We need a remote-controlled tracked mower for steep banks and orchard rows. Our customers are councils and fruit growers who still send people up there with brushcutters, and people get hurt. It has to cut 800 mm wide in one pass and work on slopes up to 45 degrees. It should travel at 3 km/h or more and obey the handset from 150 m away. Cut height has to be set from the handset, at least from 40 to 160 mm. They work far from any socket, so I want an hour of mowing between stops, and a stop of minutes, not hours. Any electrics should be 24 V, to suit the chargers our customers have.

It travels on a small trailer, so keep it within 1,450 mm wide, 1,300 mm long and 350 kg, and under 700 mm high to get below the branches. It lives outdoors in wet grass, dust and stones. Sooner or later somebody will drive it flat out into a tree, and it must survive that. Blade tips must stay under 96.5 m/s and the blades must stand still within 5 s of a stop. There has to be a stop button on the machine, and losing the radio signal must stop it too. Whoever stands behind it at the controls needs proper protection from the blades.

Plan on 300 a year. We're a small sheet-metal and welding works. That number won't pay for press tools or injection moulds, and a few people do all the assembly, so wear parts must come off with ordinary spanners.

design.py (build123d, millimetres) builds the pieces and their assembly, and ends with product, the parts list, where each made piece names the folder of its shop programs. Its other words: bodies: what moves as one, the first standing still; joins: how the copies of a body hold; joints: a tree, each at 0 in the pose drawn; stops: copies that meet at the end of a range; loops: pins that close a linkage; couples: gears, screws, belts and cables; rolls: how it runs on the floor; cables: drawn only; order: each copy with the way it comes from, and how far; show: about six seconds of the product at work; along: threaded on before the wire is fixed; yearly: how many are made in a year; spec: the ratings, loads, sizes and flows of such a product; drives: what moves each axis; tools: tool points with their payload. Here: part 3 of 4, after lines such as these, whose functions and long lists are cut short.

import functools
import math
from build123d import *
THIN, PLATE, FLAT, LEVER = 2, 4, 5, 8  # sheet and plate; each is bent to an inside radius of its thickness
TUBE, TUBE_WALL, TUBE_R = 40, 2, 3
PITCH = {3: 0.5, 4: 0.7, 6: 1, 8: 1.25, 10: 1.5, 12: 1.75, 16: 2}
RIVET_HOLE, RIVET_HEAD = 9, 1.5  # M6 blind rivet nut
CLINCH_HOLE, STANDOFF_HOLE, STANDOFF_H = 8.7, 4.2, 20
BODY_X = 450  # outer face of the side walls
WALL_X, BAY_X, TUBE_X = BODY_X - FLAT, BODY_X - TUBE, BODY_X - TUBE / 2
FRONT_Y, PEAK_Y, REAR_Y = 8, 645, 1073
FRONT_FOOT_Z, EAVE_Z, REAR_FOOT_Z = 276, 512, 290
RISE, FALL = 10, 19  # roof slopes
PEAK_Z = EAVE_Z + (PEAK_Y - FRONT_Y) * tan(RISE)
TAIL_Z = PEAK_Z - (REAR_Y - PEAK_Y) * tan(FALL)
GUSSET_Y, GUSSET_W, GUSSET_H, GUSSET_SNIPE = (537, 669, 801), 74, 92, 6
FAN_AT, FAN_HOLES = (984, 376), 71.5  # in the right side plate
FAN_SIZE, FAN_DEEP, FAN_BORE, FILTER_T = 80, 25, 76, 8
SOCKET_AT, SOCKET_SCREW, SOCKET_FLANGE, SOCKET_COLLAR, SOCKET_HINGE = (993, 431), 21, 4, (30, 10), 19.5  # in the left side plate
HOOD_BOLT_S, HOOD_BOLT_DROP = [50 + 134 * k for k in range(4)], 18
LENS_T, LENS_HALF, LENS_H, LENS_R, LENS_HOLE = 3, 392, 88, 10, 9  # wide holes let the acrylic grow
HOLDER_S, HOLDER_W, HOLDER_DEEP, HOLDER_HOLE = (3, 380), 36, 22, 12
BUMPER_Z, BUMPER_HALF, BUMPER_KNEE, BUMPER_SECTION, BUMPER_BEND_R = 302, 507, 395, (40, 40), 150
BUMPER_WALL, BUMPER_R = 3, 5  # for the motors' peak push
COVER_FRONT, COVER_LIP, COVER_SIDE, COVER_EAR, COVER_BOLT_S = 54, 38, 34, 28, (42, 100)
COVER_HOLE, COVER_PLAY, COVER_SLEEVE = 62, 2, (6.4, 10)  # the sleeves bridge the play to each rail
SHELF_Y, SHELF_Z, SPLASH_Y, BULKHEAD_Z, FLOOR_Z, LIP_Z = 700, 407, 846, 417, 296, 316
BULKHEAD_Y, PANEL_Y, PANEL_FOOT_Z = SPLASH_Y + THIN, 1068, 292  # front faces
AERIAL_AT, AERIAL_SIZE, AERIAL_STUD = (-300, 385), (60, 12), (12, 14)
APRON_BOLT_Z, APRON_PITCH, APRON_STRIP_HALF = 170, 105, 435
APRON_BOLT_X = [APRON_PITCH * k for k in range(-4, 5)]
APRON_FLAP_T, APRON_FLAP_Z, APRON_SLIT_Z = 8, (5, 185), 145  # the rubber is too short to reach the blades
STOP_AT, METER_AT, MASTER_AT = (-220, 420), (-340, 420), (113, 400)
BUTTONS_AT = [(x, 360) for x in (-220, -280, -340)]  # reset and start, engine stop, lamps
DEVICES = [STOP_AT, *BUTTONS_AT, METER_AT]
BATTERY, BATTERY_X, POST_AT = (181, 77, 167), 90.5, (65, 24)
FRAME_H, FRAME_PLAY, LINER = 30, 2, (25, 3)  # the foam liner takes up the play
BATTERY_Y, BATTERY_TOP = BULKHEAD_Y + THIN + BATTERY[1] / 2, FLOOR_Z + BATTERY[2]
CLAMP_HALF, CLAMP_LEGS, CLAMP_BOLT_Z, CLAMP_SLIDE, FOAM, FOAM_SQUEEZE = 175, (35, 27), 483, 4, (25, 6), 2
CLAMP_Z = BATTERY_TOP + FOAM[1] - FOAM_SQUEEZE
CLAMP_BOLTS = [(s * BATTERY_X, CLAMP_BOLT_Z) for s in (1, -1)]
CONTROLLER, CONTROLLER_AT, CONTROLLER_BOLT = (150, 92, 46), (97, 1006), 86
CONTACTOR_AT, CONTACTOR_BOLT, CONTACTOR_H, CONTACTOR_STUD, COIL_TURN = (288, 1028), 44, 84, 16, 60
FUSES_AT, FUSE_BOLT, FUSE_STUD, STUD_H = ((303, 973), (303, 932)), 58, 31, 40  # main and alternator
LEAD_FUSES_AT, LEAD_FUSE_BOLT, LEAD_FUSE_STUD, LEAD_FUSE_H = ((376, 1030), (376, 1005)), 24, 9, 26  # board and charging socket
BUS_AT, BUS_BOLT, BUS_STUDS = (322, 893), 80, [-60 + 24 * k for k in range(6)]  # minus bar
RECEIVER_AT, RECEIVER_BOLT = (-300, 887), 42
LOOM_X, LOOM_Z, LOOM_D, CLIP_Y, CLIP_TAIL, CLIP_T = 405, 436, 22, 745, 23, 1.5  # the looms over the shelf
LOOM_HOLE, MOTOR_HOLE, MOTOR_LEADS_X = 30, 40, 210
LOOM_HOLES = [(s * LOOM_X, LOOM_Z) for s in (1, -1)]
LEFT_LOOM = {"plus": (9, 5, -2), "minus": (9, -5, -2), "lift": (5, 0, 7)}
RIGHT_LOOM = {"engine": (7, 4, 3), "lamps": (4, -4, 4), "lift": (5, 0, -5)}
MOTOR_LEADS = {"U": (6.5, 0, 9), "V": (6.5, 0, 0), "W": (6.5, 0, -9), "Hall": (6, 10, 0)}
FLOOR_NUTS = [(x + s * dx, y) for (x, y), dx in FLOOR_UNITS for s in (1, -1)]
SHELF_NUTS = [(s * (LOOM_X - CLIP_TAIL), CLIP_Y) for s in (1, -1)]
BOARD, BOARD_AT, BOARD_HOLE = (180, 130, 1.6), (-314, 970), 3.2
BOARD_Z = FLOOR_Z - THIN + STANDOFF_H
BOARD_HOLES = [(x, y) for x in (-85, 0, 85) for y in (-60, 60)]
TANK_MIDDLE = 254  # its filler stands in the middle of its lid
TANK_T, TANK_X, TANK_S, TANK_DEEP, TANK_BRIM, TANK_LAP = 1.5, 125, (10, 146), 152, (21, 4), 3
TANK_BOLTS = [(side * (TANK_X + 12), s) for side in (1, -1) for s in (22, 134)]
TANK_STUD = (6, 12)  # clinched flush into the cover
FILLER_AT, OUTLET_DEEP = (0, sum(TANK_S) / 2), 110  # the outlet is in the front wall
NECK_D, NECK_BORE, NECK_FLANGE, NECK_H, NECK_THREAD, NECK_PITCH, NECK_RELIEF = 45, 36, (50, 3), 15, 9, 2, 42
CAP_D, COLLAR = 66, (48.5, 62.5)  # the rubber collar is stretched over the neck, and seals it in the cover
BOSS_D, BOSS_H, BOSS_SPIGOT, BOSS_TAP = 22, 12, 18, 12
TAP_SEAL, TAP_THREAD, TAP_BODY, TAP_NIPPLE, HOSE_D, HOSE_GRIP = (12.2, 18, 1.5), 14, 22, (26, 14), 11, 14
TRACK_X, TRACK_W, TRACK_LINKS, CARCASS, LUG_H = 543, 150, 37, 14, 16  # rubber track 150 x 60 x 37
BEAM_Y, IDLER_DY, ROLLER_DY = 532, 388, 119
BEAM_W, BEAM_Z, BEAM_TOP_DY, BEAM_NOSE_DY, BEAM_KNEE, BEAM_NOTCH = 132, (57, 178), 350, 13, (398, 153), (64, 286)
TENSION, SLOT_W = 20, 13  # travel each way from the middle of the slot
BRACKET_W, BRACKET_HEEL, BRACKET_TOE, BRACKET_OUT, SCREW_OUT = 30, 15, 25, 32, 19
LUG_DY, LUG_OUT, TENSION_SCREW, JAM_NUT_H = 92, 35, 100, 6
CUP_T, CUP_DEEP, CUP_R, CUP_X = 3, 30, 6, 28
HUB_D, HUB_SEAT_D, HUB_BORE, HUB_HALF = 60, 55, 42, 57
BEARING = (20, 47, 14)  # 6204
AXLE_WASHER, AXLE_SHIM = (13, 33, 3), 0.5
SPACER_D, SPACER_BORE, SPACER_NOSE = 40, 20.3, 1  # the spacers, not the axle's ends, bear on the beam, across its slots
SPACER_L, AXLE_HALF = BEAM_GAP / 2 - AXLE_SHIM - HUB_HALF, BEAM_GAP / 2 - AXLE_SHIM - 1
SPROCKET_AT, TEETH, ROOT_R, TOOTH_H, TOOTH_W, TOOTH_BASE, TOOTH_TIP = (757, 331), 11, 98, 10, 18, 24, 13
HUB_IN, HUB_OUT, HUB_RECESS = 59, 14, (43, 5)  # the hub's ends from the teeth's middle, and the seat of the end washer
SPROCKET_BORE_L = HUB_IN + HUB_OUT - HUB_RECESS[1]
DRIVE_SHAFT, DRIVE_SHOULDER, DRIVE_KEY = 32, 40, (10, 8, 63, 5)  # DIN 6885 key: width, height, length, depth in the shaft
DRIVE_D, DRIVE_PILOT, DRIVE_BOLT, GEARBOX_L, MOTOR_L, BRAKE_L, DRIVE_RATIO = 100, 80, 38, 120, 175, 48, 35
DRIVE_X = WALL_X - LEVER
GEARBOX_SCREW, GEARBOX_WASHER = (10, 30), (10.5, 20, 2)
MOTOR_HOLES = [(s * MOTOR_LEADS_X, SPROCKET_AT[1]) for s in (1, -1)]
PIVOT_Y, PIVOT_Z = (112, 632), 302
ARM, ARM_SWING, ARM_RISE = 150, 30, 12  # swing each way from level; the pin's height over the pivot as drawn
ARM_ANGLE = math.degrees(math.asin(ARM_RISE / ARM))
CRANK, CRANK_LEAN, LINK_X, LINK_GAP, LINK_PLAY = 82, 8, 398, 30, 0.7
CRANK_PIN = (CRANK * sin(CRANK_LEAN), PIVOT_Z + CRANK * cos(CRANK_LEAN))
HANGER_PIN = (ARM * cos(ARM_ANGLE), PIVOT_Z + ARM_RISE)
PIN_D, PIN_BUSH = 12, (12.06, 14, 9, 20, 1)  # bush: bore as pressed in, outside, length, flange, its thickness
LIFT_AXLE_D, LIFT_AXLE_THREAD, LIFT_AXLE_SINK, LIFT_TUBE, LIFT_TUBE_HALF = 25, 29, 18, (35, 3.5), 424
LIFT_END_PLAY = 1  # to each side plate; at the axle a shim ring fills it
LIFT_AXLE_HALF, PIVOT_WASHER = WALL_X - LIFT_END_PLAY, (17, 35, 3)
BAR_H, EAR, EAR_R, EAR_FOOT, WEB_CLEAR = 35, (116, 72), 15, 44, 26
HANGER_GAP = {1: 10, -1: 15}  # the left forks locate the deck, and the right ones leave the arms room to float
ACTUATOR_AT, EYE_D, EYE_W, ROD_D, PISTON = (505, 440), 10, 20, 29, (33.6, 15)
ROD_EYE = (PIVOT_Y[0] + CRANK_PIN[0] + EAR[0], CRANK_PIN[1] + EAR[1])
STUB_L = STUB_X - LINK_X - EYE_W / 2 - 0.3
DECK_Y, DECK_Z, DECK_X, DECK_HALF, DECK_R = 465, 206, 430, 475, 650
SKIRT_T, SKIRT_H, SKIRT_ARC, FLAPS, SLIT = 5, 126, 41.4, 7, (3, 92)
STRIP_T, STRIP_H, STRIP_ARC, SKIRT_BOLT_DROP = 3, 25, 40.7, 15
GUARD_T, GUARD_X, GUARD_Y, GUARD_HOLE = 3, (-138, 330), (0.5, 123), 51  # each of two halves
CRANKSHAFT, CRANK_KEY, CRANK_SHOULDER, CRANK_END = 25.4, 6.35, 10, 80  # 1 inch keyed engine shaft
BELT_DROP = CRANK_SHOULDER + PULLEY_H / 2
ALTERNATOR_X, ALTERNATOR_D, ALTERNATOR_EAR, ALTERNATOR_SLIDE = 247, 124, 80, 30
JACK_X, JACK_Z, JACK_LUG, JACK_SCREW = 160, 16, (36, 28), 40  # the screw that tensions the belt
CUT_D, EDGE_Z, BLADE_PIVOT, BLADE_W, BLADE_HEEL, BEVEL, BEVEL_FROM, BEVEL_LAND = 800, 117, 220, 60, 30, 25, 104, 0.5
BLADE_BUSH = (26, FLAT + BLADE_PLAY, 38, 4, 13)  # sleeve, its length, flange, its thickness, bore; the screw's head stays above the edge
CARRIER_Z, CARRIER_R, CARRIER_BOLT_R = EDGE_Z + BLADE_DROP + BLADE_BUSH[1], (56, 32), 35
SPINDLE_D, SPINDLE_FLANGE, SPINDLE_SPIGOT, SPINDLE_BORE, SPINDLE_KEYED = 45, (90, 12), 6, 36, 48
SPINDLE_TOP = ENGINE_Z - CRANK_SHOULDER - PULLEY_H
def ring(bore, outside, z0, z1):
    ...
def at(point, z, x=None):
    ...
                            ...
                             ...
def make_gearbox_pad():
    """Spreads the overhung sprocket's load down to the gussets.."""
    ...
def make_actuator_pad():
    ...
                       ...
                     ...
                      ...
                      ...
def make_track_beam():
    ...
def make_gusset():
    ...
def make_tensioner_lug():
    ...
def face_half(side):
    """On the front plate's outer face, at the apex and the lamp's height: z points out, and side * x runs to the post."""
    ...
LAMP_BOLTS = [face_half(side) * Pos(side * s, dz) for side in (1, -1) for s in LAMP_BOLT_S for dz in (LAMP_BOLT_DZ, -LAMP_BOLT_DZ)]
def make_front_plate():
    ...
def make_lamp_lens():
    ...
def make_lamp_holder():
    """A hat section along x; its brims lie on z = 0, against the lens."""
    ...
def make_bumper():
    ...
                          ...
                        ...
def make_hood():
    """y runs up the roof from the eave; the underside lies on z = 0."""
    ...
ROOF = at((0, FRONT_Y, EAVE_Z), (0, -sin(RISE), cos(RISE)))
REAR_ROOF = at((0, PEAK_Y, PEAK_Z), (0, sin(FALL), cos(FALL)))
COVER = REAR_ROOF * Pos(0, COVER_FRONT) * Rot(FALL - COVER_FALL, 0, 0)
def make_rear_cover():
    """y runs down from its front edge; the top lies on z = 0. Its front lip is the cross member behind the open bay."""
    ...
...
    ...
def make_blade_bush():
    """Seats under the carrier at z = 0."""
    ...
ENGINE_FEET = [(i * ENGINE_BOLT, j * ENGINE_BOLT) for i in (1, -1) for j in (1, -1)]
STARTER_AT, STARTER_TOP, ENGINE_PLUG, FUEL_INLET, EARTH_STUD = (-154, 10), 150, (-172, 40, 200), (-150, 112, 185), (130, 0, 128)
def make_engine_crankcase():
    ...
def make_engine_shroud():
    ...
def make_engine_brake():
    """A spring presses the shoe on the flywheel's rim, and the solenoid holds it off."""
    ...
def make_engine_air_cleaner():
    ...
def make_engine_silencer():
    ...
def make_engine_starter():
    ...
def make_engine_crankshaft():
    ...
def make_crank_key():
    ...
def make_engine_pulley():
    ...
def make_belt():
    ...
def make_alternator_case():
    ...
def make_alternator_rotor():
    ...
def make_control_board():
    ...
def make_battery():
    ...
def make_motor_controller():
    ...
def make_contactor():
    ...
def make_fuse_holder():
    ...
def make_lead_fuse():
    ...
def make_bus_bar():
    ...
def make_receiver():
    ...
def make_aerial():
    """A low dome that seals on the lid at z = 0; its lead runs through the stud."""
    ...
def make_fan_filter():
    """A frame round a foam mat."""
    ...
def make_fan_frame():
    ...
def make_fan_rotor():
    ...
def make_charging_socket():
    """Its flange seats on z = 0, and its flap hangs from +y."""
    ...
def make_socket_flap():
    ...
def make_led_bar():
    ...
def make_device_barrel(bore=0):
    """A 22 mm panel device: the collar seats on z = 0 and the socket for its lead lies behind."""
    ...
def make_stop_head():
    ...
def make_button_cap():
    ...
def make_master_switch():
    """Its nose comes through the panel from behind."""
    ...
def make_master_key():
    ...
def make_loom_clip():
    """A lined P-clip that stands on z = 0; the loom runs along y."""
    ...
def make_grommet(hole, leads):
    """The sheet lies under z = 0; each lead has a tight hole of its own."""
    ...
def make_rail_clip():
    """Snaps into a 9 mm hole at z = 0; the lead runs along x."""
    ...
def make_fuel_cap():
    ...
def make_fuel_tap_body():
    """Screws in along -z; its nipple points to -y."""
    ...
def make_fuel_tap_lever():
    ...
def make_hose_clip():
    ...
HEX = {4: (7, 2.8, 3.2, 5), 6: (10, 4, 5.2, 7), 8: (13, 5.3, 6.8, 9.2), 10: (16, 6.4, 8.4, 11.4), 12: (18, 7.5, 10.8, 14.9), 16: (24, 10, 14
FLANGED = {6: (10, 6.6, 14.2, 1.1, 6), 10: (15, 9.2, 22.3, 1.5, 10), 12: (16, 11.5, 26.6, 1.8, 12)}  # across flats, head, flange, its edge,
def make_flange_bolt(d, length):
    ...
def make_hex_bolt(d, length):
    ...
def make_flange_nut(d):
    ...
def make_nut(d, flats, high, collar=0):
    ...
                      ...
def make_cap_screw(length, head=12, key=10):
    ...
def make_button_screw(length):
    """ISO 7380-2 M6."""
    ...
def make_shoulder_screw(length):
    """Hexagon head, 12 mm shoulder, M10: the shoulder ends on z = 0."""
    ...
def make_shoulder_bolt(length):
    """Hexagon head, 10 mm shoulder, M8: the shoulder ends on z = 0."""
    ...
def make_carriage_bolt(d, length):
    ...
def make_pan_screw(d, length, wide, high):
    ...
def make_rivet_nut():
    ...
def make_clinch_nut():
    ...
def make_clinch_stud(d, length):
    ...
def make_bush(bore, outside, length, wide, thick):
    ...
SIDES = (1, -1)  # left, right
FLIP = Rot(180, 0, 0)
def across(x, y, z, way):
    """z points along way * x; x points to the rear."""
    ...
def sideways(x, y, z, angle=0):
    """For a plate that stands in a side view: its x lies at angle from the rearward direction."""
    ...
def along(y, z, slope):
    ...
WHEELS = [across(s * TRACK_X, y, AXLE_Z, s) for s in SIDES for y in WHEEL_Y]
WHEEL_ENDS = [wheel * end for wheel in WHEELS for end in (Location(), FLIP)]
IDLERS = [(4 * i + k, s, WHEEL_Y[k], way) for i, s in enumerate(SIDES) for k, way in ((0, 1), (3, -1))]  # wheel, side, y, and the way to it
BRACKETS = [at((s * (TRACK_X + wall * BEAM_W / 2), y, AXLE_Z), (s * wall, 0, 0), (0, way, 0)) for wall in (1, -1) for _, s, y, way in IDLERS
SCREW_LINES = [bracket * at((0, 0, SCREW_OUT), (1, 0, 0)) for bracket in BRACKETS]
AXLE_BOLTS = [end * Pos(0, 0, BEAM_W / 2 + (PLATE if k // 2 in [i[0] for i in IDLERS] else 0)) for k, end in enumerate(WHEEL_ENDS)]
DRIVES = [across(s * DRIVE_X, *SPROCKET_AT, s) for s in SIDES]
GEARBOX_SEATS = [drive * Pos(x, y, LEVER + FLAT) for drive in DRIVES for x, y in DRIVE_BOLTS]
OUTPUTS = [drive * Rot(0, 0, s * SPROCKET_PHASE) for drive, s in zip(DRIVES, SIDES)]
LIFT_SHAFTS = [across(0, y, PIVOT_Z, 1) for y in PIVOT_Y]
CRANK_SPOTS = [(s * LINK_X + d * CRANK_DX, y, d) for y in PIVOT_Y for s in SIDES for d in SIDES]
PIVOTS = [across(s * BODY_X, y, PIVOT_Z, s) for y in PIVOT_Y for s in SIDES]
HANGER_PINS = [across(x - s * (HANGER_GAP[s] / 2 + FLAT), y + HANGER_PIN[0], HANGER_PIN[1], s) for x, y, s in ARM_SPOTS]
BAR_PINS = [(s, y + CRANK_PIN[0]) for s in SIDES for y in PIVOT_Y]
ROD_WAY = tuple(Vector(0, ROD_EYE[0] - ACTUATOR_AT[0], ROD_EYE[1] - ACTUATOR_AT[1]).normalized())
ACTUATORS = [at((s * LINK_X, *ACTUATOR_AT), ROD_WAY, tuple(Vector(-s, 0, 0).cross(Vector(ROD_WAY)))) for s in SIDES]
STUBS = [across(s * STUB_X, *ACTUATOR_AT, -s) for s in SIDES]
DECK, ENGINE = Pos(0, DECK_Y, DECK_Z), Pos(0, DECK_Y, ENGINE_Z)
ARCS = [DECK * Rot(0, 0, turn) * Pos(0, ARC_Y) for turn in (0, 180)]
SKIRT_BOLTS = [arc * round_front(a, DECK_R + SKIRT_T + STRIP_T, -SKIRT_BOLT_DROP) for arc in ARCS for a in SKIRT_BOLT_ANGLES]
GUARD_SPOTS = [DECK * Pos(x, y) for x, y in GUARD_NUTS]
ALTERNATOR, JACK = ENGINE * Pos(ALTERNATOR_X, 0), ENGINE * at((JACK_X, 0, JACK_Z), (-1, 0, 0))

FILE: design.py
BUMPER_BOLTS = [at((s * TUBE_X, FRONT_Y - BUMPER_SECTION[0], BUMPER_Z), (0, -1, 0)) for s in SIDES]
APRON_REAR = on_panel(0, APRON_BOLT_Z, THIN + PLATE)
APRON_BOLTS = [APRON_REAR * Pos(x, 0, APRON_FLAP_T + STRIP_T) for x in APRON_BOLT_X]
CARRIER = Pos(0, DECK_Y, CARRIER_Z)
BLADE_PIVOTS = [CARRIER * Rot(0, 0, turn) * Pos(BLADE_PIVOT, 0) for turn in (0, 180)]
HOLDERS = [face_half(s) * Pos(s * sum(HOLDER_S) / 2, 0, -THIN - LENS_T) * Rot(0, 0, 90 - 90 * s) for s in SIDES]
HOOD_BOLTS = [ROOF * across(side * BODY_X, s, -HOOD_BOLT_DROP, side) for side in SIDES for s in HOOD_BOLT_S]
COVER_BOLTS = [REAR_ROOF * across(side * BODY_X, s, -TUBE / 2, side) for side in SIDES for s in COVER_BOLT_S]
COVER_NUTS = [bolt * Pos(0, 0, -TUBE - COVER_PLAY - THIN) * FLIP for bolt in COVER_BOLTS]
LID, LID_SCREWS = REAR_ROOF * Pos(0, 0, RIVET_HEAD), lid_nuts(0) + lid_nuts(1)
AERIAL = LID * Pos(*AERIAL_AT, THIN)
TANK = COVER * Pos(TANK_MIDDLE, 0, -THIN - TANK_T)
NECK, OUTLET = TANK * Pos(*FILLER_AT, TANK_T), TANK * OUTLET_SEAT
TAP = OUTLET * Pos(0, 0, BOSS_H + TAP_SEAL[2]) * Rot(0, 0, -90)
NIPPLES = [TAP * at((0, -TAP_NIPPLE[0], TAP_NIPPLE[1]), (0, -1, 0), (0, 0, 1)), ENGINE * at(FUEL_INLET, (0, 1, 0))]
FAN_SEAT, SOCKET = across(-WALL_X, *FAN_AT, 1), across(BODY_X, *SOCKET_AT, 1)
FAN_SCREWS = [FAN_SEAT * Pos(i * FAN_HOLES / 2, j * FAN_HOLES / 2) for i in SIDES for j in SIDES]
SOCKET_SCREWS = [SOCKET * Pos(s * SOCKET_SCREW, 0) for s in SIDES]
CONTROLLERS = [Pos(s * CONTROLLER_AT[0], CONTROLLER_AT[1], FLOOR_Z) * Rot(0, 0, 90 - 90 * s) for s in SIDES]
UNIT_SPOTS = [Pos(x, y, z) for spots, z in ((FLOOR_NUTS, FLOOR_Z), (SHELF_NUTS, SHELF_Z)) for x, y in spots]
STANDOFFS = [(BOARD_AT[0] + x, BOARD_AT[1] + y) for x, y in BOARD_HOLES]
RAIL_CLIPS = [ROOF * across(-BAY_X, s, -HOOD_BOLT_DROP, 1) for s in HOOD_BOLT_S]

if __name__ == "__main__":
    def put(piece, places):
        return [place * piece for place in places]

    def raised(places, z, turn=Location()):
        return [place * Pos(0, 0, z) * turn for place in places]

    assembly = Compound(children=[
        Pos(BODY_X, 0, 0) * make_side_plate_left(),  # Left side plate-1
        Pos(-BODY_X, 0, 0) * make_side_plate_right(),  # Right side plate-1
        *put(make_gearbox_pad(), [sideways(s * (WALL_X - LEVER / 2), *SPROCKET_AT) for s in SIDES]),  # Gearbox pad
        *put(make_actuator_pad(), raised(STUBS, -FLAT)),  # Actuator pad
        *put(make_front_post(), along(FRONT_Y, FRONT_FOOT_Z, 90)),  # Front post
        *put(make_top_rail(), along(FRONT_Y, EAVE_Z, RISE)),  # Top rail
        *put(make_rear_rail(), along(PEAK_Y, PEAK_Z, -FALL)),  # Rear rail
        *put(make_rear_post(), along(REAR_Y, TAIL_Z, -90)),  # Rear post
        *put(make_track_beam(), [Pos(s * TRACK_X, BEAM_Y, 0) for s in SIDES]),  # Track beam
        *put(make_gusset(), [at((s * BODY_X, y, BEAM_Z[1] + FLAT), (0, -s, 0), (s, 0, 0)) for s in SIDES for y in GUSSET_Y]),  # Gusset
        *put(make_tensioner_lug(), [b * at((LUG_DY, 0, 0), (1, 0, 0), (0, 0, 1)) for b in BRACKETS]),  # Tensioner lug
        Location() * make_front_plate(),  # Front plate-1
        Location() * make_tray(),  # Tray-1
        *put(make_clinch_nut(), raised(UNIT_SPOTS, -THIN, FLIP) + on_splash_wall(CLAMP_BOLTS) + COVER_NUTS[1::2]),  # Clinch nut
        Location() * make_splash_wall(),  # Splash wall-1
        on_splash_wall(LOOM_HOLES)[0] * make_grommet(LOOM_HOLE, LEFT_LOOM),  # Loom grommet-1
        on_splash_wall(LOOM_HOLES)[1] * make_grommet(LOOM_HOLE, RIGHT_LOOM),  # Harness grommet-1
        *put(make_grommet(MOTOR_HOLE, MOTOR_LEADS), on_splash_wall(MOTOR_HOLES, BULKHEAD_Y)),  # Motor grommet
        *put(ring(3, STANDOFF_HOLE, 0, STANDOFF_H), [Pos(x, y, FLOOR_Z - THIN) for x, y in STANDOFFS]),  # Standoff
        *put(make_rivet_nut(), HOOD_BOLTS + LID_SCREWS),  # Rivet nut
        Pos(0, FRONT_Y - BUMPER_SECTION[0] / 2, BUMPER_Z) * make_bumper(),  # Bumper-1
        *put(make_bumper_sleeve(), raised(BUMPER_BOLTS, -BUMPER_WALL, FLIP)),  # Bumper sleeve
        *put(make_post_sleeve(), raised(BUMPER_BOLTS, -BUMPER_SECTION[0] - TUBE_WALL, FLIP)),  # Post sleeve
        *put(make_flange_bolt(10, 100), BUMPER_BOLTS),  # Bumper bolt
        *put(ring(10.5, 20, 0, 2), raised(BUMPER_BOLTS, -BUMPER_SECTION[0] - TUBE, FLIP)),  # Bumper washer
        *put(make_lock_nut(10), raised(BUMPER_BOLTS, -BUMPER_SECTION[0] - TUBE - 2, FLIP)),  # Bumper nut
        ROOF * make_hood(),  # Hood-1
        *put(make_flange_bolt(6, 20), raised(HOOD_BOLTS, RIVET_HEAD + THIN)),  # Hood bolt
        Location() * make_lamp_lens(),  # Lamp lens-1
        *put(make_lamp_holder(), HOLDERS),  # Lamp holder
        *put(make_led_bar(), raised(HOLDERS, THIN - HOLDER_DEEP)),  # LED bar
        *put(make_hex_bolt(6, 16), LAMP_BOLTS),  # Lamp bolt
        *put(make_lock_nut(6), raised(LAMP_BOLTS, -2 * THIN - LENS_T, FLIP)),  # Lamp nut
        COVER * make_rear_cover(),  # Rear cover-1
        *put(ring(*COVER_SLEEVE, 0, TUBE + COVER_PLAY), raised(COVER_BOLTS, -TUBE - COVER_PLAY)),  # Cover sleeve
        *put(make_flange_bolt(6, 50), COVER_BOLTS),  # Cover bolt
        *put(make_flange_nut(6), COVER_NUTS[::2]),  # Cover nut
        TANK * make_tank_lid(),  # Tank lid-1
        TANK * make_tank_trough(),  # Tank trough-1
        TANK * at((0, TANK_S[0], 0), (0, -1, 0)) * make_tank_front(),  # Tank front-1
        TANK * at((0, TANK_S[1], 0), (0, 1, 0), (-1, 0, 0)) * make_tank_end(),  # Tank end-1
        NECK * make_filler_neck(),  # Filler neck-1
        NECK * ring(*COLLAR, 0, NECK_FLANGE[1]),  # Filler collar-1
        NECK * make_fuel_cap(),  # Fuel cap-1
        OUTLET * make_outlet_boss(),  # Outlet boss-1
        TAP * ring(*TAP_SEAL[:2], -TAP_SEAL[2], 0),  # Tap seal-1
        TAP * make_fuel_tap_body(),  # Fuel tap body-1
        TAP * make_fuel_tap_lever(),  # Fuel tap lever-1
        *put(make_hose_clip(), raised(NIPPLES, -HOSE_GRIP / 2)),  # Hose clip
        *put(make_clinch_stud(*TANK_STUD), [COVER * Pos(TANK_MIDDLE + x, s) * FLIP for x, s in TANK_BOLTS]),  # Tank bolt
        *put(make_flange_nut(6), [TANK * Pos(x, s) * FLIP for x, s in TANK_BOLTS]),  # Tank nut
        Location() * make_rear_panel(),  # Rear panel-1
        Location() * make_apron(),  # Apron-1
        APRON_REAR * make_apron_flap(),  # Apron flap-1
        APRON_REAR * Pos(0, 0, APRON_FLAP_T) * make_apron_strip(),  # Apron strip-1
        *put(make_flange_bolt(6, 25), APRON_BOLTS),  # Apron bolt
        *put(make_lock_nut(6), raised(APRON_BOLTS, -STRIP_T - APRON_FLAP_T - PLATE, FLIP)),  # Apron nut
        REAR_ROOF * make_lid_gasket(),  # Lid gasket-1
        LID * make_box_lid(),  # Box lid-1
        *put(make_button_screw(20), raised(LID_SCREWS, RIVET_HEAD + THIN)),  # Lid screw

        *put(make_track(), [Pos(s * TRACK_X, 0, 0) for s in SIDES]),  # Track
        *put(make_wheel_hub(), WHEELS),  # Wheel hub
        *put(make_wheel_cup(), raised(WHEEL_ENDS, CUP_X)),  # Wheel cup
        *put(ring(28.8, BEARING[1], 0, BEARING[2]), raised(WHEEL_ENDS, HUB_HALF - BEARING[2])),  # Bearing outer ring
        *put(ring(BEARING[0], 28.6, 0, BEARING[2]), raised(WHEEL_ENDS, HUB_HALF - BEARING[2])),  # Bearing inner ring
        *put(make_wheel_axle(), WHEELS),  # Wheel axle
        *put(make_axle_spacer(), raised(WHEEL_ENDS, HUB_HALF)),  # Axle spacer
        *put(ring(SLOT_W, SPACER_D, 0, AXLE_SHIM), raised(WHEEL_ENDS, HUB_HALF + SPACER_L)),  # Axle shim
        *put(ring(*AXLE_WASHER[:2], 0, AXLE_WASHER[2]), AXLE_BOLTS),  # Axle washer
        *put(make_hex_bolt(12, 30), raised(AXLE_BOLTS, AXLE_WASHER[2])),  # Axle bolt
        *put(make_tensioner_bracket(), BRACKETS),  # Tensioner bracket
        *put(make_cap_screw(TENSION_SCREW, 7, 8), raised(SCREW_LINES, BRACKET_TOE - PLATE, FLIP)),  # Tensioner screw
        *put(make_nut(12, 18, JAM_NUT_H), raised(SCREW_LINES, BRACKET_TOE)),  # Tensioner jam nut
        *put(make_flange_nut(12), raised(SCREW_LINES, LUG_DY - FLAT / 2, FLIP) + raised(SCREW_LINES, LUG_DY + FLAT / 2)),  # Adjusting nut
        *put(make_drive_gearbox(), DRIVES),  # Drive gearbox
        *put(make_drive_motor(), DRIVES),  # Drive motor
        *put(make_drive_brake(), DRIVES),  # Drive brake
        *put(make_drive_rotor(), DRIVES),  # Drive rotor
        *put(make_drive_shaft(), OUTPUTS),  # Drive shaft
        *put(ring(*GEARBOX_WASHER[:2], 0, GEARBOX_WASHER[2]), GEARBOX_SEATS),  # Gearbox washer
        *put(make_hex_bolt(*GEARBOX_SCREW), raised(GEARBOX_SEATS, GEARBOX_WASHER[2])),  # Gearbox bolt

        *put(make_drive_key(), [out * at((DRIVE_SHAFT / 2 - DRIVE_KEY[3], 0, (SHOULDER_Z + SHAFT_END_Z) / 2), (1, 0, 0), (0, 0, 1)) for out in OUTPUTS]),  # Drive key
        *put(make_sprocket(), raised(OUTPUTS, TRACK_X - DRIVE_X, FLIP)),  # Sprocket
        *put(ring(10.5, HUB_RECESS[0] - 1, 0, 4), raised(OUTPUTS, SHOULDER_Z + SPROCKET_BORE_L)),  # Sprocket washer
        *put(make_hex_bolt(10, 25), raised(OUTPUTS, SHOULDER_Z + SPROCKET_BORE_L + 4)),  # Sprocket bolt

        *put(make_lift_axle(), LIFT_SHAFTS),  # Lift axle
        *put(make_lift_tube(), LIFT_SHAFTS),  # Lift tube
        *put(make_lift_bush(), [across(s * LIFT_TUBE_HALF, y, PIVOT_Z, s) for y in PIVOT_Y for s in SIDES]),  # Lift bush
        *put(ring(17, 24, 0, LIFT_END_PLAY), raised(PIVOTS, -FLAT - LIFT_END_PLAY)),  # Pivot shim
        *put(ring(*PIVOT_WASHER[:2], 0, PIVOT_WASHER[2]), PIVOTS),  # Pivot washer
        *put(make_hex_bolt(16, 35), raised(PIVOTS, PIVOT_WASHER[2])),  # Pivot bolt
        *put(make_lift_crank(), [sideways(x, y, PIVOT_Z, 90 - CRANK_LEAN) for x, y, _ in CRANK_SPOTS]),  # Lift crank
        *put(make_lift_arm(), [sideways(x - s * PIN_BUSH[4] / 2, y, PIVOT_Z, ARM_ANGLE) for x, y, s in ARM_SPOTS]),  # Lift arm
        *put(make_bush(*PIN_BUSH), [across(x + d * LEVER / 2, y + CRANK_PIN[0], CRANK_PIN[1], d) for x, y, d in CRANK_SPOTS]),  # Crank bush
        *put(make_bush(*PIN_BUSH), [across(x + s * (LEVER - PIN_BUSH[4]) / 2, y + HANGER_PIN[0], HANGER_PIN[1], s) for x, y, s in ARM_SPOTS]),  # Arm bush
        *put(make_tie_bar(), [sideways(s * (LINK_X + d * (LINK_GAP + FLAT) / 2), PIVOT_Y[0] + CRANK_PIN[0], CRANK_PIN[1]) for s in SIDES for d in SIDES]),  # Tie bar
        *put(make_tie_bar_web(), [Pos(s * LINK_X, sum(PIVOT_Y) / 2 + CRANK_PIN[0], CRANK_PIN[1] + BAR_H / 2) for s in SIDES]),  # Tie bar web
        *put(make_shoulder_screw(LINK_GAP + 2 * FLAT), [across(s * (LINK_X - LINK_GAP / 2 - FLAT), y, CRANK_PIN[1], s) for s, y in BAR_PINS]),  # Bar pin
        *put(make_lock_nut(10), [across(s * (LINK_X - LINK_GAP / 2 - FLAT), y, CRANK_PIN[1], -s) for s, y in BAR_PINS]),  # Bar nut
        *put(make_shoulder_bolt(LINK_GAP + 2 * FLAT), [across(s * (LINK_X - LINK_GAP / 2 - FLAT), *ROD_EYE, s) for s in SIDES]),  # Rod bolt
        *put(make_lock_nut(8), [across(s * (LINK_X - LINK_GAP / 2 - FLAT), *ROD_EYE, -s) for s in SIDES]),  # Rod nut
        *put(make_hanger(), [sideways(x, y, DECK_Z) for x, y in HANGER_SPOTS]),  # Hanger
        *put(make_shoulder_screw(HANGER_GAP[1] + 2 * FLAT), HANGER_PINS[::2]),  # Hanger pin
        *put(make_shoulder_screw(HANGER_GAP[-1] + 2 * FLAT), HANGER_PINS[1::2]),  # Long hanger pin
        *put(make_lock_nut(10), raised(HANGER_PINS, 0, FLIP)),  # Hanger nut
        *put(make_actuator_housing(), ACTUATORS),  # Actuator housing
        *put(make_actuator_tube(), ACTUATORS),  # Actuator tube
        *put(make_actuator_wiper(), ACTUATORS),  # Actuator wiper
        *put(make_actuator_motor(), ACTUATORS),  # Actuator motor
        *put(make_actuator_rod(), ACTUATORS),  # Actuator rod
        *put(make_pan_screw(3, 6, 5.6, 2.4), [actuator * screw for actuator in ACTUATORS for screw in CASE_SCREWS]),  # Actuator case screw
        *put(make_actuator_pin(), STUBS),  # Actuator pin
        *put(make_hex_bolt(10, 25), raised(STUBS, -2 * FLAT, FLIP)),  # Actuator bolt
        *put(ring(8.4, 16, 0, 1.6), raised(STUBS, STUB_L + EYE_W + 0.6)),  # Actuator washer
        *put(make_lock_nut(8), raised(STUBS, STUB_L + EYE_W + 2.2)),  # Actuator nut

        DECK * make_deck(),  # Deck-1
        ARCS[0] * make_deck_rim(),  # Deck rim-1
        ARCS[1] * make_rear_rim(),  # Rear rim-1
        *put(make_skirt(), ARCS),  # Skirt
        *put(make_clamp_strip(), ARCS),  # Clamp strip
        *put(make_flange_bolt(6, 20), SKIRT_BOLTS),  # Skirt bolt
        *put(make_lock_nut(6), raised(SKIRT_BOLTS, -STRIP_T - SKIRT_T - PLATE, FLIP)),  # Skirt nut
        ENGINE * make_pedestal(),  # Pedestal-1
        *put(make_grass_guard(), [DECK * Pos(0, 0, -PLATE - GUARD_T / 2) * half for half in (Location(), FLIP)]),  # Grass guard
        *put(make_flange_bolt(6, 12), raised(GUARD_SPOTS, -PLATE - GUARD_T, FLIP)),  # Guard bolt
        *put(make_clinch_nut(), GUARD_SPOTS),  # Guard nut
        ENGINE * make_engine_crankcase(),  # Engine crankcase-1
        ENGINE * make_engine_shroud(),  # Engine shroud-1
        ENGINE * make_engine_air_cleaner(),  # Engine air cleaner-1
        ENGINE * make_engine_silencer(),  # Engine silencer-1
        ENGINE * make_engine_starter(),  # Engine starter-1
        ENGINE * make_engine_brake(),  # Engine brake-1
        ENGINE * make_engine_crankshaft(),  # Engine crankshaft-1
        *put(make_flange_bolt(10, 25), [ENGINE * Pos(x, y, -PLATE) * FLIP for x, y in ENGINE_FEET]),  # Engine bolt
        ENGINE * Pos(CRANKSHAFT / 2 - 3.6, 0, -CRANK_SHOULDER - 4) * make_crank_key(),  # Crank key-1
        ENGINE * make_engine_pulley(),  # Engine pulley-1
        ENGINE * Pos(0, 0, -BELT_DROP) * make_belt(),  # Belt-1
        ALTERNATOR * make_alternator_case(),  # Alternator case-1
        ALTERNATOR * make_alternator_rotor(),  # Alternator rotor-1
        *put(make_carriage_bolt(10, 30), [ALTERNATOR * Pos(0, s * ALTERNATOR_EAR, -PLATE) * FLIP for s in SIDES]),  # Alternator bolt
        *put(make_flange_nut(10), [ALTERNATOR * Pos(0, s * ALTERNATOR_EAR, 14) for s in SIDES]),  # Alternator nut
        ENGINE * sideways(JACK_X, 0, 0) * make_jack_lug(),  # Jack lug-1
        JACK * Pos(0, 0, JACK_X + JACK_SCREW + ALTERNATOR_D / 2 - ALTERNATOR_X) * make_hex_bolt(8, JACK_SCREW),  # Jack screw-1
        JACK * make_nut(8, HEX[8][0], HEX[8][2]),  # Jack nut-1
        CARRIER * Pos(0, 0, LEVER) * make_blade_hub(),  # Blade hub-1
        Pos(0, DECK_Y, SPINDLE_TOP - SPINDLE_KEYED - 5) * ring(13, 35, 0, 5),  # Hub washer-1
        Pos(0, DECK_Y, SPINDLE_TOP - SPINDLE_KEYED - 5) * FLIP * make_cap_screw(35),  # Hub screw-1
        CARRIER * make_blade_carrier(),  # Blade carrier-1
        *put(make_hex_bolt(10, 20), [CARRIER * Rot(0, 0, 45 + 90 * k) * Pos(CARRIER_BOLT_R, 0) * FLIP for k in range(4)]),  # Carrier bolt
        *put(make_blade(), raised(BLADE_PIVOTS, EDGE_Z - CARRIER_Z)),  # Blade
        *put(make_blade_bush(), BLADE_PIVOTS),  # Blade bush
        *put(make_hex_bolt(12, 35), raised(BLADE_PIVOTS, -BLADE_BUSH[1] - BLADE_BUSH[3], FLIP)),  # Blade bolt
        *put(make_lock_nut(12), raised(BLADE_PIVOTS, LEVER)),  # Blade nut

        *put(make_battery(), [Pos(s * BATTERY_X, BATTERY_Y, FLOOR_Z) for s in SIDES]),  # Battery
        Pos(0, 0, FLOOR_Z) * make_battery_frame(),  # Battery frame-1
        Pos(0, 0, FLOOR_Z + FRAME_H - LINER[0]) * make_frame_liner(),  # Frame liner-1
        Pos(0, SPLASH_Y + THIN, CLAMP_Z) * make_battery_clamp(),  # Battery clamp-1
        Pos(0, SPLASH_Y + THIN + CLAMP_LEGS[0], CLAMP_Z) * make_battery_foam(),  # Battery foam-1
        *put(make_flange_bolt(6, 10), on_splash_wall(CLAMP_BOLTS, SPLASH_Y + 2 * THIN, 1)),  # Battery bolt
        *put(make_motor_controller(), CONTROLLERS),  # Motor controller
        Pos(*RECEIVER_AT, FLOOR_Z) * make_receiver(),  # Receiver-1
        AERIAL * make_aerial(),  # Aerial-1
        AERIAL * Pos(0, 0, -THIN) * FLIP * make_nut(12, 18, JAM_NUT_H),  # Aerial nut-1
        Pos(*CONTACTOR_AT, FLOOR_Z) * make_contactor(),  # Contactor-1
        *put(make_fuse_holder(), [Pos(*p, FLOOR_Z) for p in FUSES_AT]),  # Main fuse
        *put(make_lead_fuse(), [Pos(*p, FLOOR_Z) for p in LEAD_FUSES_AT]),  # Lead fuse
        Pos(*BUS_AT, FLOOR_Z) * make_bus_bar(),  # Bus bar-1
        *put(make_flange_bolt(6, 12), raised(UNIT_SPOTS, PLATE)),  # Unit bolt
        *put(make_loom_clip(), [Pos(s * LOOM_X, CLIP_Y, SHELF_Z) * Rot(0, 0, 90 + 90 * s) for s in SIDES]),  # Loom clip
        *put(make_rail_clip(), RAIL_CLIPS),  # Rail clip
        Pos(*BOARD_AT, BOARD_Z) * make_control_board(),  # Control board-1
        *put(make_pan_screw(3, 6, 5.6, 2.4), [Pos(x, y, BOARD_Z + BOARD[2]) for x, y in STANDOFFS]),  # Board screw
        FAN_SEAT * make_fan_filter(),  # Fan filter-1
        FAN_SEAT * Pos(0, 0, FILTER_T) * make_fan_frame(),  # Fan frame-1
        FAN_SEAT * Pos(0, 0, FILTER_T) * make_fan_rotor(),  # Fan rotor-1
        *put(make_pan_screw(4, 45, 8, 3.1), raised(FAN_SCREWS, -FLAT, FLIP)),  # Fan screw
        *put(make_lock_nut(4), raised(FAN_SCREWS, FILTER_T + FAN_DEEP)),  # Fan nut
        on_panel(*STOP_AT) * make_device_barrel(18),  # Stop button body-1
        on_panel(*STOP_AT) * make_stop_head(),  # Stop button head-1
        *put(make_device_barrel(18), [on_panel(*p) for p in BUTTONS_AT]),  # Push button body
        *put(make_button_cap(), [on_panel(*p) for p in BUTTONS_AT]),  # Push button cap
        on_panel(*METER_AT) * make_device_barrel(),  # Voltmeter-1
        SOCKET * make_charging_socket(),  # Charging socket-1
        SOCKET * make_socket_flap(),  # Socket flap-1
        *put(make_pan_screw(4, 16, 8, 3.1), raised(SOCKET_SCREWS, SOCKET_FLANGE)),  # Socket screw
        *put(make_lock_nut(4), raised(SOCKET_SCREWS, -FLAT, FLIP)),  # Socket nut
        on_panel(*MASTER_AT) * make_master_switch(),  # Master switch body-1
        on_panel(*MASTER_AT) * make_master_key(),  # Master switch key-1
        *put(make_nut(22, 26, 2.5), [on_panel(*p, 0) * FLIP for p in DEVICES] + [on_panel(*MASTER_AT)]),  # Panel nut
    ])


# ================================================================ product

BLACK, BLUE, GOLD, ZINC, DARK = "#22262c paint", "#8db6c6 paint", "brass", "zinc steel", "blackened steel"
S235, S355, DC01, C45, CRMO = "mild steel S235", "structural steel S355", "steel DC01", "steel C45", "alloy steel 42CrMo4"
GEARMOTOR = "brushless planetary gearbox motor 24 V 1.25 kW 3000 rpm, 35:1, shaft 32, with Hall sensors, 8 N m spring-applied brake and plugged leads"
ACTUATOR = "electric linear actuator 24 V, 2000 N, 8 mm/s, stroke 80, self-locking, with end switches and overload cut-off"
ENGINE_NAME = ("vertical-shaft petrol engine (four-stroke motor) 608 cc, 40 N m, governed to 2280 rpm, shaft 25.4 x 80, 24 V starter, fuel pump, low-oil switch, "
               "spark arrester, 15 N m spring-applied flywheel brake")
ALTERNATOR_NAME = "alternator 28 V 90 A 2.5 kW with rectifier, self-exciting regulator and 71 mm 6 PK pulley"


def one(name, *numbers):
    return [f"{name}-{n}" for n in numbers or (1,)]


def every(name, count):
    return one(name, *range(1, count + 1))


def each(names, *numbers):
    return [copy for name in names.split(", ") for copy in one(name, *numbers)]


def spot(place, *point):
    return [round(v, 3) for v in (place * Pos(*point or (0, 0, 0))).position]


def way(place, *direction):
    return [round(b - a, 3) for a, b in zip(spot(place), spot(place, *direction or (0, 0, 1)))]


def made(name, material=S235, finish=BLACK, **more):
    return {name: {"folder": name.lower().replace(" ", "_"), "material": material, "finish": finish, **more}}


def bought(name, sold_as, finish=ZINC, material=None, grams=None, threads=None, **more):
    given = {"bought": sold_as, "finish": finish, "material": material, "grams": grams, "threads": threads, **more}
    return {name: {k: v for k, v in given.items() if v is not None}}


def thread(male, d, z0, z1, x=0, y=0, pitch=None):
    return {"male": male, "d": d, "pitch": pitch or PITCH[d], "from": [x, y, z0], "to": [x, y, z1]}


def bolt(name, form, standard, d, length, finish=ZINC, patch=True):
    """Short bolts are threaded to the head. All have a locking patch, but for those whose nut locks."""
    coat = {GOLD: "yellow zinc", DARK: "black zinc"}.get(finish, "zinc")
    plain = 0 if length <= 2 * d + 12 else length - 2 * d - 6
    return bought(name, f"{form} M{d} x {length}, class 8.8, {coat} plated, {standard}" + ", with locking patch" * patch, finish, "steel, class 8.8", threads=[thread(True, d, -plain, -length)])


def flange_bolt(name, *sizes, **more): return bolt(name, "hex flange bolt", "DIN 6921", *sizes, **more)
def hex_screw(name, *sizes, **more): return bolt(name, "hexagon head screw", "ISO 4017", *sizes, **more)


def flange_nut(name, d):
    return bought(name, f"serrated flange nut M{d}, class 8, zinc plated, DIN 6923", ZINC, "steel, class 8", threads=[thread(False, d, 0, FLANGED[d][4])])


def grommet(name, hole, leads):
    return bought(name, f"split cable entry grommet for a {hole} mm hole, {THIN} mm panel, seals on {len(leads)} leads", "black rubber", "rubber NBR")


def shoulder_screw(name, length):
    return bought(name, f"hexagon-head shoulder bolt 12 x {length}, M10, class 10.9, zinc flake", ZINC, "steel, class 10.9", threads=[thread(True, 10, -3, -16)])


def bush(name, sizes):
    return bought(name, f"flanged plain bush {sizes[0]:.0f} x {sizes[1]} x {sizes[2]}, flange {sizes[3]}, plastic", "dark grey plastic", "filled pa6 with solid lubricant")


BARREL_THREAD = [thread(True, 22, 0, -16, pitch=1)]
STOP_BUTTON, PUSH_BUTTON = "emergency stop button 22 mm, 40 mm head, twist release, 1 NC, IP65, with plug", "push button 22 mm, momentary, 1 NO, IP65, with plug"
MASTER_SWITCH = "battery master switch 24 V 200 A, 22 mm nose, with captive key and an auxiliary contact that opens first"
FAN, FUEL_TAP = "axial fan 80 x 80 x 25, 24 V 4 W, runs to 30 V, 85 m3/h, IP55", "fuel tap M12, quarter turn, with swivel nut, 7 mm nipple and weighted pick-up hose"
CHARGING_SOCKET = "keyed charging socket, 2 pins, 16 A, two-screw flange, with sprung flap"
WHEEL_BEARING = "sealed deep-groove ball bearing 6204-2RS, 20 x 47 x 14"
PIECES = {
    **made("Left side plate"), **made("Right side plate"), **made("Front post"), **made("Top rail"), **made("Rear rail"), **made("Rear post"),
    **made("Track beam"), **made("Gusset"), **made("Tensioner lug"), **made("Front plate"), **made("Tray"), **made("Splash wall"), **made("Hood"),
    **made("Gearbox pad"), **made("Actuator pad"), **made("Bumper", S355), **made("Bumper sleeve", S235, ZINC), **made("Post sleeve", S235, ZINC),
    **made("Lamp lens", "acrylic", "white plastic"), **made("Lamp holder"), **made("Rear cover"), **made("Rear panel", DC01), **made("Box lid"), **made("Battery clamp"), **made("Battery frame"),
    **made("Tank lid", DC01), **made("Tank trough", DC01), **made("Tank front", DC01), **made("Tank end", DC01),
    **made("Filler neck", threads=[thread(True, NECK_D, NECK_H, NECK_H - NECK_THREAD, pitch=NECK_PITCH)]), **made("Outlet boss"),
    **made("Wheel hub", S355, BLUE), **made("Wheel cup", DC01, BLUE), **made("Wheel axle", C45, ZINC), **made("Axle spacer", S235, ZINC),
    **made("Tensioner bracket"), **made("Sprocket", "ductile iron"),
    **made("Lift axle", C45, ZINC), **made("Lift tube", S355), **made("Lift bush", "acetal (POM)", "black plastic"), **made("Lift crank", S355), **made("Lift arm", S355),
    **made("Tie bar", S355), **made("Tie bar web"), **made("Hanger", S355), **made("Actuator pin", CRMO, ZINC),
    **made("Deck"), **made("Deck rim"), **made("Rear rim"), **made("Skirt", "rubber NR", "#34322f rubber"), **made("Clamp strip"), **made("Pedestal"), **made("Jack lug"), **made("Grass guard"),
    **made("Apron"), **made("Apron flap", "rubber NR", "#34322f rubber"), **made("Apron strip"),
    **made("Blade hub", C45, ZINC), **made("Blade carrier", S355), **made("Blade", "wear steel 450 HB"), **made("Blade bush", CRMO, ZINC),
    **made("Control board", "FR4", "green"),

    **bought("Track", "endless rubber track belt 150 x 60 x 37, steel links and cords", "#2b2e33 rubber", "rubber NR", 11000),
    **bought("Drive gearbox", GEARMOTOR, "aluminium", "aluminium", 3600, [thread(False, 10, 0, -18, x, y) for x, y in DRIVE_BOLTS]),
    **bought("Drive motor", GEARMOTOR, "black paint", "steel", 4900), **bought("Drive brake", GEARMOTOR, ZINC, "steel", 1500),
    **bought("Drive rotor", GEARMOTOR, "bright steel", "steel", 1900),
    **bought("Drive shaft", GEARMOTOR, "bright steel", CRMO, 2300, [thread(False, 10, SHAFT_END_Z, SHAFT_END_Z - 25)]),
    **bought("Actuator housing", ACTUATOR, "black paint", "aluminium", 700), **bought("Actuator tube", ACTUATOR, "aluminium", "aluminium", 120),
    **bought("Actuator wiper", ACTUATOR, "black plastic", "PA6", 20), **bought("Actuator motor", ACTUATOR, ZINC, "steel", 550),
    **bought("Actuator rod", ACTUATOR, "aluminium", "aluminium", 400), **bought("Actuator case screw", ACTUATOR, ZINC, "steel", 0.7),
    **bought("Engine crankcase", ENGINE_NAME, "#34373b paint", "aluminium", 18500, [thread(False, 10, 0, 26, x, y) for x, y in ENGINE_FEET]),
    **bought("Engine shroud", ENGINE_NAME, "black plastic", "PA6-GF30", 2300), **bought("Engine air cleaner", ENGINE_NAME, "black plastic", "PA6-GF30", 1300),
    **bought("Engine silencer", ENGINE_NAME, "black paint", "steel", 2600), **bought("Engine starter", ENGINE_NAME, "black paint", "steel", 2100),
    **bought("Engine crankshaft", ENGINE_NAME, "bright steel", CRMO, 11500, [thread(False, 12, -CRANK_END, 32 - CRANK_END)]), **bought("Engine brake", ENGINE_NAME, ZINC, "steel", 500),
    **bought("Alternator case", ALTERNATOR_NAME, "black paint", "aluminium", 3600), **bought("Alternator rotor", ALTERNATOR_NAME, ZINC, "steel", 2600),
    **bought("Engine pulley", "ribbed belt pulley 6 PK, 140 mm, bore 25.4 with 6.35 keyway", DARK, "cast iron", 1500),
    **bought("Belt", "ribbed belt 6 PK 830", "black rubber", "rubber EPDM", 90),
    **bought("Battery", "sealed lead-acid battery 12 V 22 Ah, 181 x 77 x 167", "dark grey plastic", "ABS", 7000),
    **bought("Battery foam", "self-adhesive EPDM foam strip 25 x 6", "black rubber", "foam"), **bought("Frame liner", "self-adhesive EPDM foam strip 25 x 3", "black rubber", "foam"),
    **bought("Lid gasket", "self-adhesive EPDM foam strip 25 x 2", "black rubber", "foam"), **bought("Filler collar", "flat NBR sealing ring 48.5 x 62.5 x 3", "black rubber", "rubber NBR"),
    **grommet("Loom grommet", LOOM_HOLE, LEFT_LOOM), **grommet("Harness grommet", LOOM_HOLE, RIGHT_LOOM), **grommet("Motor grommet", MOTOR_HOLE, MOTOR_LEADS),
    **bought("Motor controller", "brushless motor controller 24 V, 60 A, 120 A peak, Hall input, 24 V brake output, IP65", "aluminium", "aluminium", 900),
    **bought("Receiver", "radio receiver 2.4 GHz, 5 V, serial output with failsafe, 200 m, with aerial socket", "black plastic", "ABS", 70),
    **bought("Aerial", "low-profile dome aerial 2.4 GHz, IP67, M12 stud, with coaxial lead", "black plastic", "ASA", 50, [thread(True, AERIAL_STUD[0], 0, -AERIAL_STUD[1])]),
    **bought("Contactor", "dc contactor 200 A, coil 24 V 0.3 A", "black plastic", "PBT-GF30 V0", 450),
    **bought("Main fuse", "ANL fuse 150 A 32 V in holder, M8 studs", "black plastic", "PBT-GF30 V0", 180),
    **bought("Lead fuse", "blade fuse 15 A 32 V in bolt-down holder, M4 studs", "black plastic", "PBT-GF30 V0", 30),
    **bought("Bus bar", "bus bar 250 A, six M8 studs, on insulating base", "brass", "brass C260", 380),
    **bought("LED bar", "LED light bar 24 V 9 W, runs to 30 V, IP65, aluminium back with adhesive, two 2-pin sockets", "aluminium", "aluminium", 90),
    **bought("Fan frame", FAN, "black plastic", "PBT-GF30", 60), **bought("Fan rotor", FAN, "dark grey plastic", "PBT-GF30", 40),
    **bought("Fan filter", "fan filter 80 x 80 x 8, frame with washable mat", "black plastic", "ABS", 18),
    **bought("Stop button body", STOP_BUTTON, "yellow plastic", "PA6", 35, BARREL_THREAD), **bought("Stop button head", STOP_BUTTON, "red plastic", "PA6", 14),
    **bought("Push button body", PUSH_BUTTON, "stainless steel", "stainless steel 304", 28, BARREL_THREAD), **bought("Push button cap", PUSH_BUTTON, "green plastic", "PC", 3),
    **bought("Voltmeter", "round panel voltmeter 22 mm, 6 to 60 V dc, with plug", "black plastic", "PC", 20, BARREL_THREAD),
    **bought("Charging socket", CHARGING_SOCKET, "black plastic", "PA6-GF30", 45), **bought("Socket flap", CHARGING_SOCKET, "black plastic", "PA6-GF30", 4),
    **bought("Master switch body", MASTER_SWITCH, "black plastic", "PA6-GF30 V0", 170, [thread(True, 22, -THIN, 14, pitch=1)]),
    **bought("Master switch key", MASTER_SWITCH, "red plastic", "PA6", 6),
    **bought("Panel nut", "hex lock nut M22x1, 26 across flats, 2.5 high", "nickel", "brass", 4.7, [thread(False, 22, 0, 2.5, pitch=1)]),
    **bought("Loom clip", "cushioned loom clamp 22 mm, band 15, M6", "black rubber", "steel", 14), **bought("Rail clip", "push-in cable clip for a 9 mm hole, 4 mm lead", "black plastic", "PA6", 1),
    **bought("Fuel cap", "vented fuel cap M45 x 2 with NBR seal and roll-over valve", "chrome", "zinc", 90, [thread(False, NECK_D, 6, NECK_H, pitch=NECK_PITCH)]),
    **bought("Fuel tap body", FUEL_TAP, "brass", "brass", 60, [thread(True, BOSS_TAP, 0, -TAP_THREAD)]), **bought("Fuel tap lever", FUEL_TAP, "red plastic", "PA6", 2),
    **bought("Tap seal", "soft copper sealing washer 12 x 18 x 1.5, DIN 7603 A", "copper", "copper"), **bought("Hose clip", "ear clip for an 11 mm hose, band 7", "stainless steel", "stainless steel 304"),

    **bought("Bearing outer ring", WHEEL_BEARING, "bright steel", "bearing steel 100Cr6", 78), **bought("Bearing inner ring", WHEEL_BEARING, "bright steel", "bearing steel 100Cr6", 32),
    **bush("Crank bush", PIN_BUSH), **bush("Arm bush", PIN_BUSH),
    **bought("Drive key", "parallel key DIN6885 A 10 x 8 x 63, steel C45", "bright steel", C45), **bought("Crank key", "square key 6.35 x 6.35 x 60, steel C45", "bright steel", C45),
    **bought("Sprocket washer", "heavy washer 10.5 x 42 x 4", DARK, C45), **bought("Hub washer", "heavy washer DIN 6340, 13 x 35 x 5", ZINC, C45),
    **bought("Axle washer", "large washer 13 x 33 x 3, yellow zinc plated", GOLD, "steel"), **bought("Pivot washer", "washer 17 x 35 x 3, zinc plated", ZINC, "steel"),
    **bought("Axle shim", "shim washer 13 x 40 x 0.5, steel", ZINC, "steel"), **bought("Pivot shim", "shim ring 17 x 24 x 1, steel, DIN 988", ZINC, "steel"),
    **bought("Rivet nut", "blind rivet nut M6, flat head, sheet 0.5-3, steel", ZINC, ZINC, 4.28, [thread(False, 6, -7.5, -14)]),
    **bought("Clinch nut", "CLINCH M6"), **bought("Guard nut", "CLINCH M6"), **bought("Standoff", f"STANDOFF M3x{STANDOFF_H}"),
    **flange_bolt("Bumper bolt", 10, 100, patch=False), **flange_bolt("Apron bolt", 6, 25, GOLD, patch=False), **flange_bolt("Hood bolt", 6, 20, GOLD), **bought("Tank bolt", "STUD M6x12"),
    **hex_screw("Axle bolt", 12, 30, GOLD), **hex_screw("Gearbox bolt", *GEARBOX_SCREW), **hex_screw("Pivot bolt", 16, 35, GOLD), **flange_bolt("Skirt bolt", 6, 20, GOLD, patch=False),
    **flange_bolt("Guard bolt", 6, 12), **flange_bolt("Engine bolt", 10, 25), **bolt("Lid screw", "flanged button head socket screw", "ISO 7380-2", 6, 20, DARK),
    **bought("Blade bolt", "hexagon head screw M12 x 35, class 10.9, zinc flake, ISO 4017", ZINC, "steel, class 10.9", threads=[thread(True, 12, 0, -35)]),
    **bought("Blade nut", "prevailing-torque lock nut M12, full height, class 10, zinc plated, ISO 7040", ZINC, "steel, class 10", threads=[thread(False, 12, 0, HEX[12][2])]),
    **flange_bolt("Battery bolt", 6, 10), **flange_bolt("Unit bolt", 6, 12), **flange_bolt("Cover bolt", 6, 50, DARK, patch=False),
    **hex_screw("Sprocket bolt", 10, 25), **hex_screw("Actuator bolt", 10, 25, DARK), **hex_screw("Carrier bolt", 10, 20),
    **bolt("Hub screw", "socket cap screw", "ISO 4762", 12, 35), **bolt("Alternator bolt", "short-neck carriage bolt", "ISO 8678", 10, 30, patch=False),
    **flange_nut("Cover nut", 6), **flange_nut("Tank nut", 6), **flange_nut("Adjusting nut", 12), **flange_nut("Alternator nut", 10),
    **shoulder_screw("Bar pin", LINK_GAP + 2 * FLAT), **shoulder_screw("Hanger pin", HANGER_GAP[1] + 2 * FLAT), **shoulder_screw("Long hanger pin", HANGER_GAP[-1] + 2 * FLAT),
    **bought("Lamp bolt", "ISO4017 M6x16"), **bought("Cover sleeve", "steel distance tube 6.4 x 10 x 42", ZINC, "steel"),
    **bought("Rod bolt", "hexagon-head shoulder bolt 10 x 40, M8, class 10.9, black zinc plated", DARK, "steel, class 10.9", threads=[thread(True, 8, -2.8, -13)]),
    **bought("Tensioner screw", f"low-head socket cap screw M12 x {TENSION_SCREW}, DIN 7984, fully threaded", DARK, "steel, class 8.8", threads=[thread(True, 12, 0, -TENSION_SCREW)]),
    **bought("Tensioner jam nut", "ISO4035 M12", DARK),
    **bought("Bumper nut", "ISO7040 M10"), **bought("Lamp nut", "ISO7040 M6"), **bought("Skirt nut", "ISO7040 M6"), **bought("Apron nut", "ISO7040 M6"), **bought("Rod nut", "ISO7040 M8"),
    **bought("Bar nut", "ISO7040 M10"), **bought("Hanger nut", "ISO7040 M10"), **bought("Actuator nut", "ISO7040 M8"),
    **bought("Jack screw", f"ISO4017 M8x{JACK_SCREW}"), **bought("Jack nut", "ISO4032 M8"), **bought("Aerial nut", "ISO4035 M12"), **bought("Socket screw", "ISO7045 M4x16"), **bought("Socket nut", "ISO10511 M4"),
    **bought("Actuator washer", "ISO7089 M8"), **bought("Bumper washer", "ISO7089 M10"), **bought("Gearbox washer", "ISO7089 M10"), **bought("Fan screw", "ISO7045 M4x45"), **bought("Fan nut", "ISO10511 M4"),
    **bought("Board screw", "pan head screw M3 x 6, cross recess, ISO 7045, with locking patch", ZINC, "steel", threads=[thread(True, 3, 0, -6)]),
}

# ---- what moves
X, Z, BELOW, REAR = (1, 0, 0), (0, 0, 1), (0, 0, -1), (0, 1, 0)
HANDS = {1: "left", 2: "right"}
SIDE_PLATES = {1: "Left side plate-1", 2: "Right side plate-1"}
WHEEL_NAMES = [f"{hand} {name}" for hand in HANDS.values() for name in ("front idler", "front roller", "rear roller", "rear idler")]
ENGINE_PARTS = each("Engine crankcase, Engine shroud, Engine air cleaner, Engine silencer, Engine starter, Engine brake")
BODIES, JOINTS, COUPLES, STOPS, LOOPS, MOTORS = {"frame": ["Tray-1"]}, [], [], [], [], []


def joint(name, on, copies, point, axis, kind="hinge", **more):
    BODIES[name] = copies
    JOINTS.append({"name": name, "type": kind, "on": on, "moves": name, "at": list(point), "axis": list(axis), **more})


for n, hand in HANDS.items():
    centre = spot(DRIVES[n - 1])
    joint(f"{hand} track", "frame", each("Drive shaft, Drive key, Sprocket, Sprocket washer, Sprocket bolt", n), centre, X)
    joint(f"{hand} motor", "frame", one("Drive rotor", n), centre, X)
    COUPLES.append({"follows": f"{hand} motor", "drive": f"{hand} track", "ratio": DRIVE_RATIO, "between": each("Drive rotor, Drive shaft", n), "unit": True})
    MOTORS.append({"joint": f"{hand} track", "by": each("Drive motor, Drive rotor", n), "rated": 131, "peak": 260, "speed": 514, "brake": True})

CARRIED_BY = {}
NUT_BACK = -360 * (LUG_DY - FLAT / 2 - FLANGED[12][4] - BRACKET_TOE - JAM_NUT_H) / PITCH[12]
NUT_OFF = 360 * (BRACKET_TOE - PLATE + TENSION_SCREW - LUG_DY - FLAT / 2) / PITCH[12]

for n, (k, side, y, toward) in enumerate(IDLERS, 1):
    name, ends = WHEEL_NAMES[k].replace("idler", "tensioner"), (2 * k + 1, 2 * k + 2)
    screws = {f"{name} outer": n, f"{name} inner": n + len(IDLERS)}
    copies = (one("Wheel axle", k + 1) + each("Bearing inner ring, Axle spacer, Axle shim, Axle washer, Axle bolt", *ends)
              + each("Tensioner bracket, Tensioner screw, Tensioner jam nut", *screws.values()))
    # the slot reaches as far outward too, to take up a stretched track; here the taut track ends the travel
    joint(name, "frame", copies, spot(WHEELS[k]), [0, toward, 0], "slide", range=[0, TENSION], after={f"{screw} nut": NUT_BACK for screw in screws},
          holds_by=[f"Axle shim-{ends[1]}", f"Track beam-{k // 4 + 1}"])
    for screw, m in screws.items():
        line = spot(SCREW_LINES[m - 1]), [0, toward, 0]
        joint(f"{screw} nut", name, one("Adjusting nut", m), *line, "screw", pitch=PITCH[12], range=[NUT_BACK, 0])
        joint(f"{screw} lock nut", name, one("Adjusting nut", m + len(BRACKETS)), *line, "screw", pitch=PITCH[12], range=[0, NUT_OFF], comes_out=True)
    STOPS += [{"joint": name, "at": 0, "between": [f"Wheel cup-{ends[0]}", f"Track-{k // 4 + 1}"]},
              {"joint": name, "at": TENSION, "between": [f"Axle bolt-{ends[0]}", f"Track beam-{k // 4 + 1}"]}]
    CARRIED_BY[k] = name

for k, name in enumerate(WHEEL_NAMES):
    n = k // 4 + 1
    joint(name, CARRIED_BY.get(k, "frame"), one("Wheel hub", k + 1) + each("Wheel cup, Bearing outer ring", 2 * k + 1, 2 * k + 2), spot(WHEELS[k]), X)
    COUPLES.append({"follows": name, "drive": f"{HANDS[n]} track", "between": [f"Wheel cup-{2 * k + 1}", f"Sprocket-{n}"], "belt": f"Track-{n}"})

SWING = [-ARM_SWING - ARM_ANGLE, ARM_SWING - ARM_ANGLE]  # cut height 30 to 180; at the lowest the skirts' flaps bend back on the ground
for n, name in ((1, "front lift shaft"), (2, "rear lift shaft")):
    copies = one("Lift tube", n) + each("Lift bush, Lift arm, Arm bush", 2 * n - 1, 2 * n) + each("Lift crank, Crank bush", *range(4 * n - 3, 4 * n + 1))
    joint(name, "frame", copies, spot(LIFT_SHAFTS[n - 1]), X, range=SWING)
joint("deck", "front lift shaft",
      each("Deck, Deck rim, Rear rim, Pedestal, Jack lug, Jack screw, Jack nut, Alternator case, Belt") + ENGINE_PARTS + one("Hose clip", 2)
      + each("Skirt, Clamp strip, Grass guard, Alternator bolt, Alternator nut, Hanger pin, Long hanger pin", 1, 2) + each("Hanger nut, Engine bolt", 1, 2, 3, 4)
      + each("Skirt bolt, Skirt nut", *range(1, len(SKIRT_BOLTS) + 1)) + each("Hanger, Guard bolt, Guard nut", *range(1, 9)),
      [0, PIVOT_Y[0] + HANGER_PIN[0], HANGER_PIN[1]], X, range=[-SWING[1], -SWING[0]])
LOOPS.append({"between": ["deck", "rear lift shaft"], "at": [0, PIVOT_Y[1] + HANGER_PIN[0], HANGER_PIN[1]], "axis": X})
ACTUATOR_CASES = {n: each("Actuator housing, Actuator tube, Actuator wiper, Actuator motor", n) + one("Actuator case screw", *range(4 * n - 3, 4 * n + 1)) for n in HANDS}
for (n, hand), s in zip(HANDS.items(), SIDES):
    copies = each("Tie bar, Bar pin, Bar nut", 2 * n - 1, 2 * n) + each("Rod bolt, Rod nut, Tie bar web", n)
    joint(f"{hand} tie bar", "front lift shaft", copies, [s * LINK_X, PIVOT_Y[0] + CRANK_PIN[0], CRANK_PIN[1]], X, range=[-SWING[1], -SWING[0]])
    joint(f"{hand} actuator", "frame", ACTUATOR_CASES[n], spot(ACTUATORS[n - 1]), X, range=[-5, 5])
    joint(f"{hand} lift", f"{hand} actuator", one("Actuator rod", n), spot(ACTUATORS[n - 1]), ROD_WAY, "slide", range=STROKE)
    STOPS += [{"joint": f"{hand} lift", "at": end, "between": [f"Actuator rod-{n}", f"{other}-{n}"]} for end, other in zip(STROKE, ("Actuator housing", "Actuator wiper"))]
    LOOPS += [{"between": [f"{hand} tie bar", "rear lift shaft"], "at": [s * LINK_X, PIVOT_Y[1] + CRANK_PIN[0], CRANK_PIN[1]], "axis": X},
              {"between": [f"{hand} tie bar", f"{hand} lift"], "at": [s * LINK_X, *ROD_EYE], "axis": X}]
    MOTORS.append({"joint": f"{hand} lift", "by": each("Actuator housing, Actuator rod", n), "rated": 2000, "peak": 2000, "speed": 8, "brake": True})

joint("spindle", "deck", each("Engine crankshaft, Crank key, Engine pulley, Blade hub, Hub washer, Hub screw, Blade carrier") + every("Carrier bolt", 4) + each("Blade bush, Blade bolt, Blade nut", 1, 2), spot(ENGINE), BELOW)
joint("alternator", "deck", one("Alternator rotor"), spot(ALTERNATOR), BELOW)
COUPLES.append({"follows": "alternator", "drive": "spindle", "between": ["Alternator rotor-1", "Engine pulley-1"], "belt": "Belt-1"})
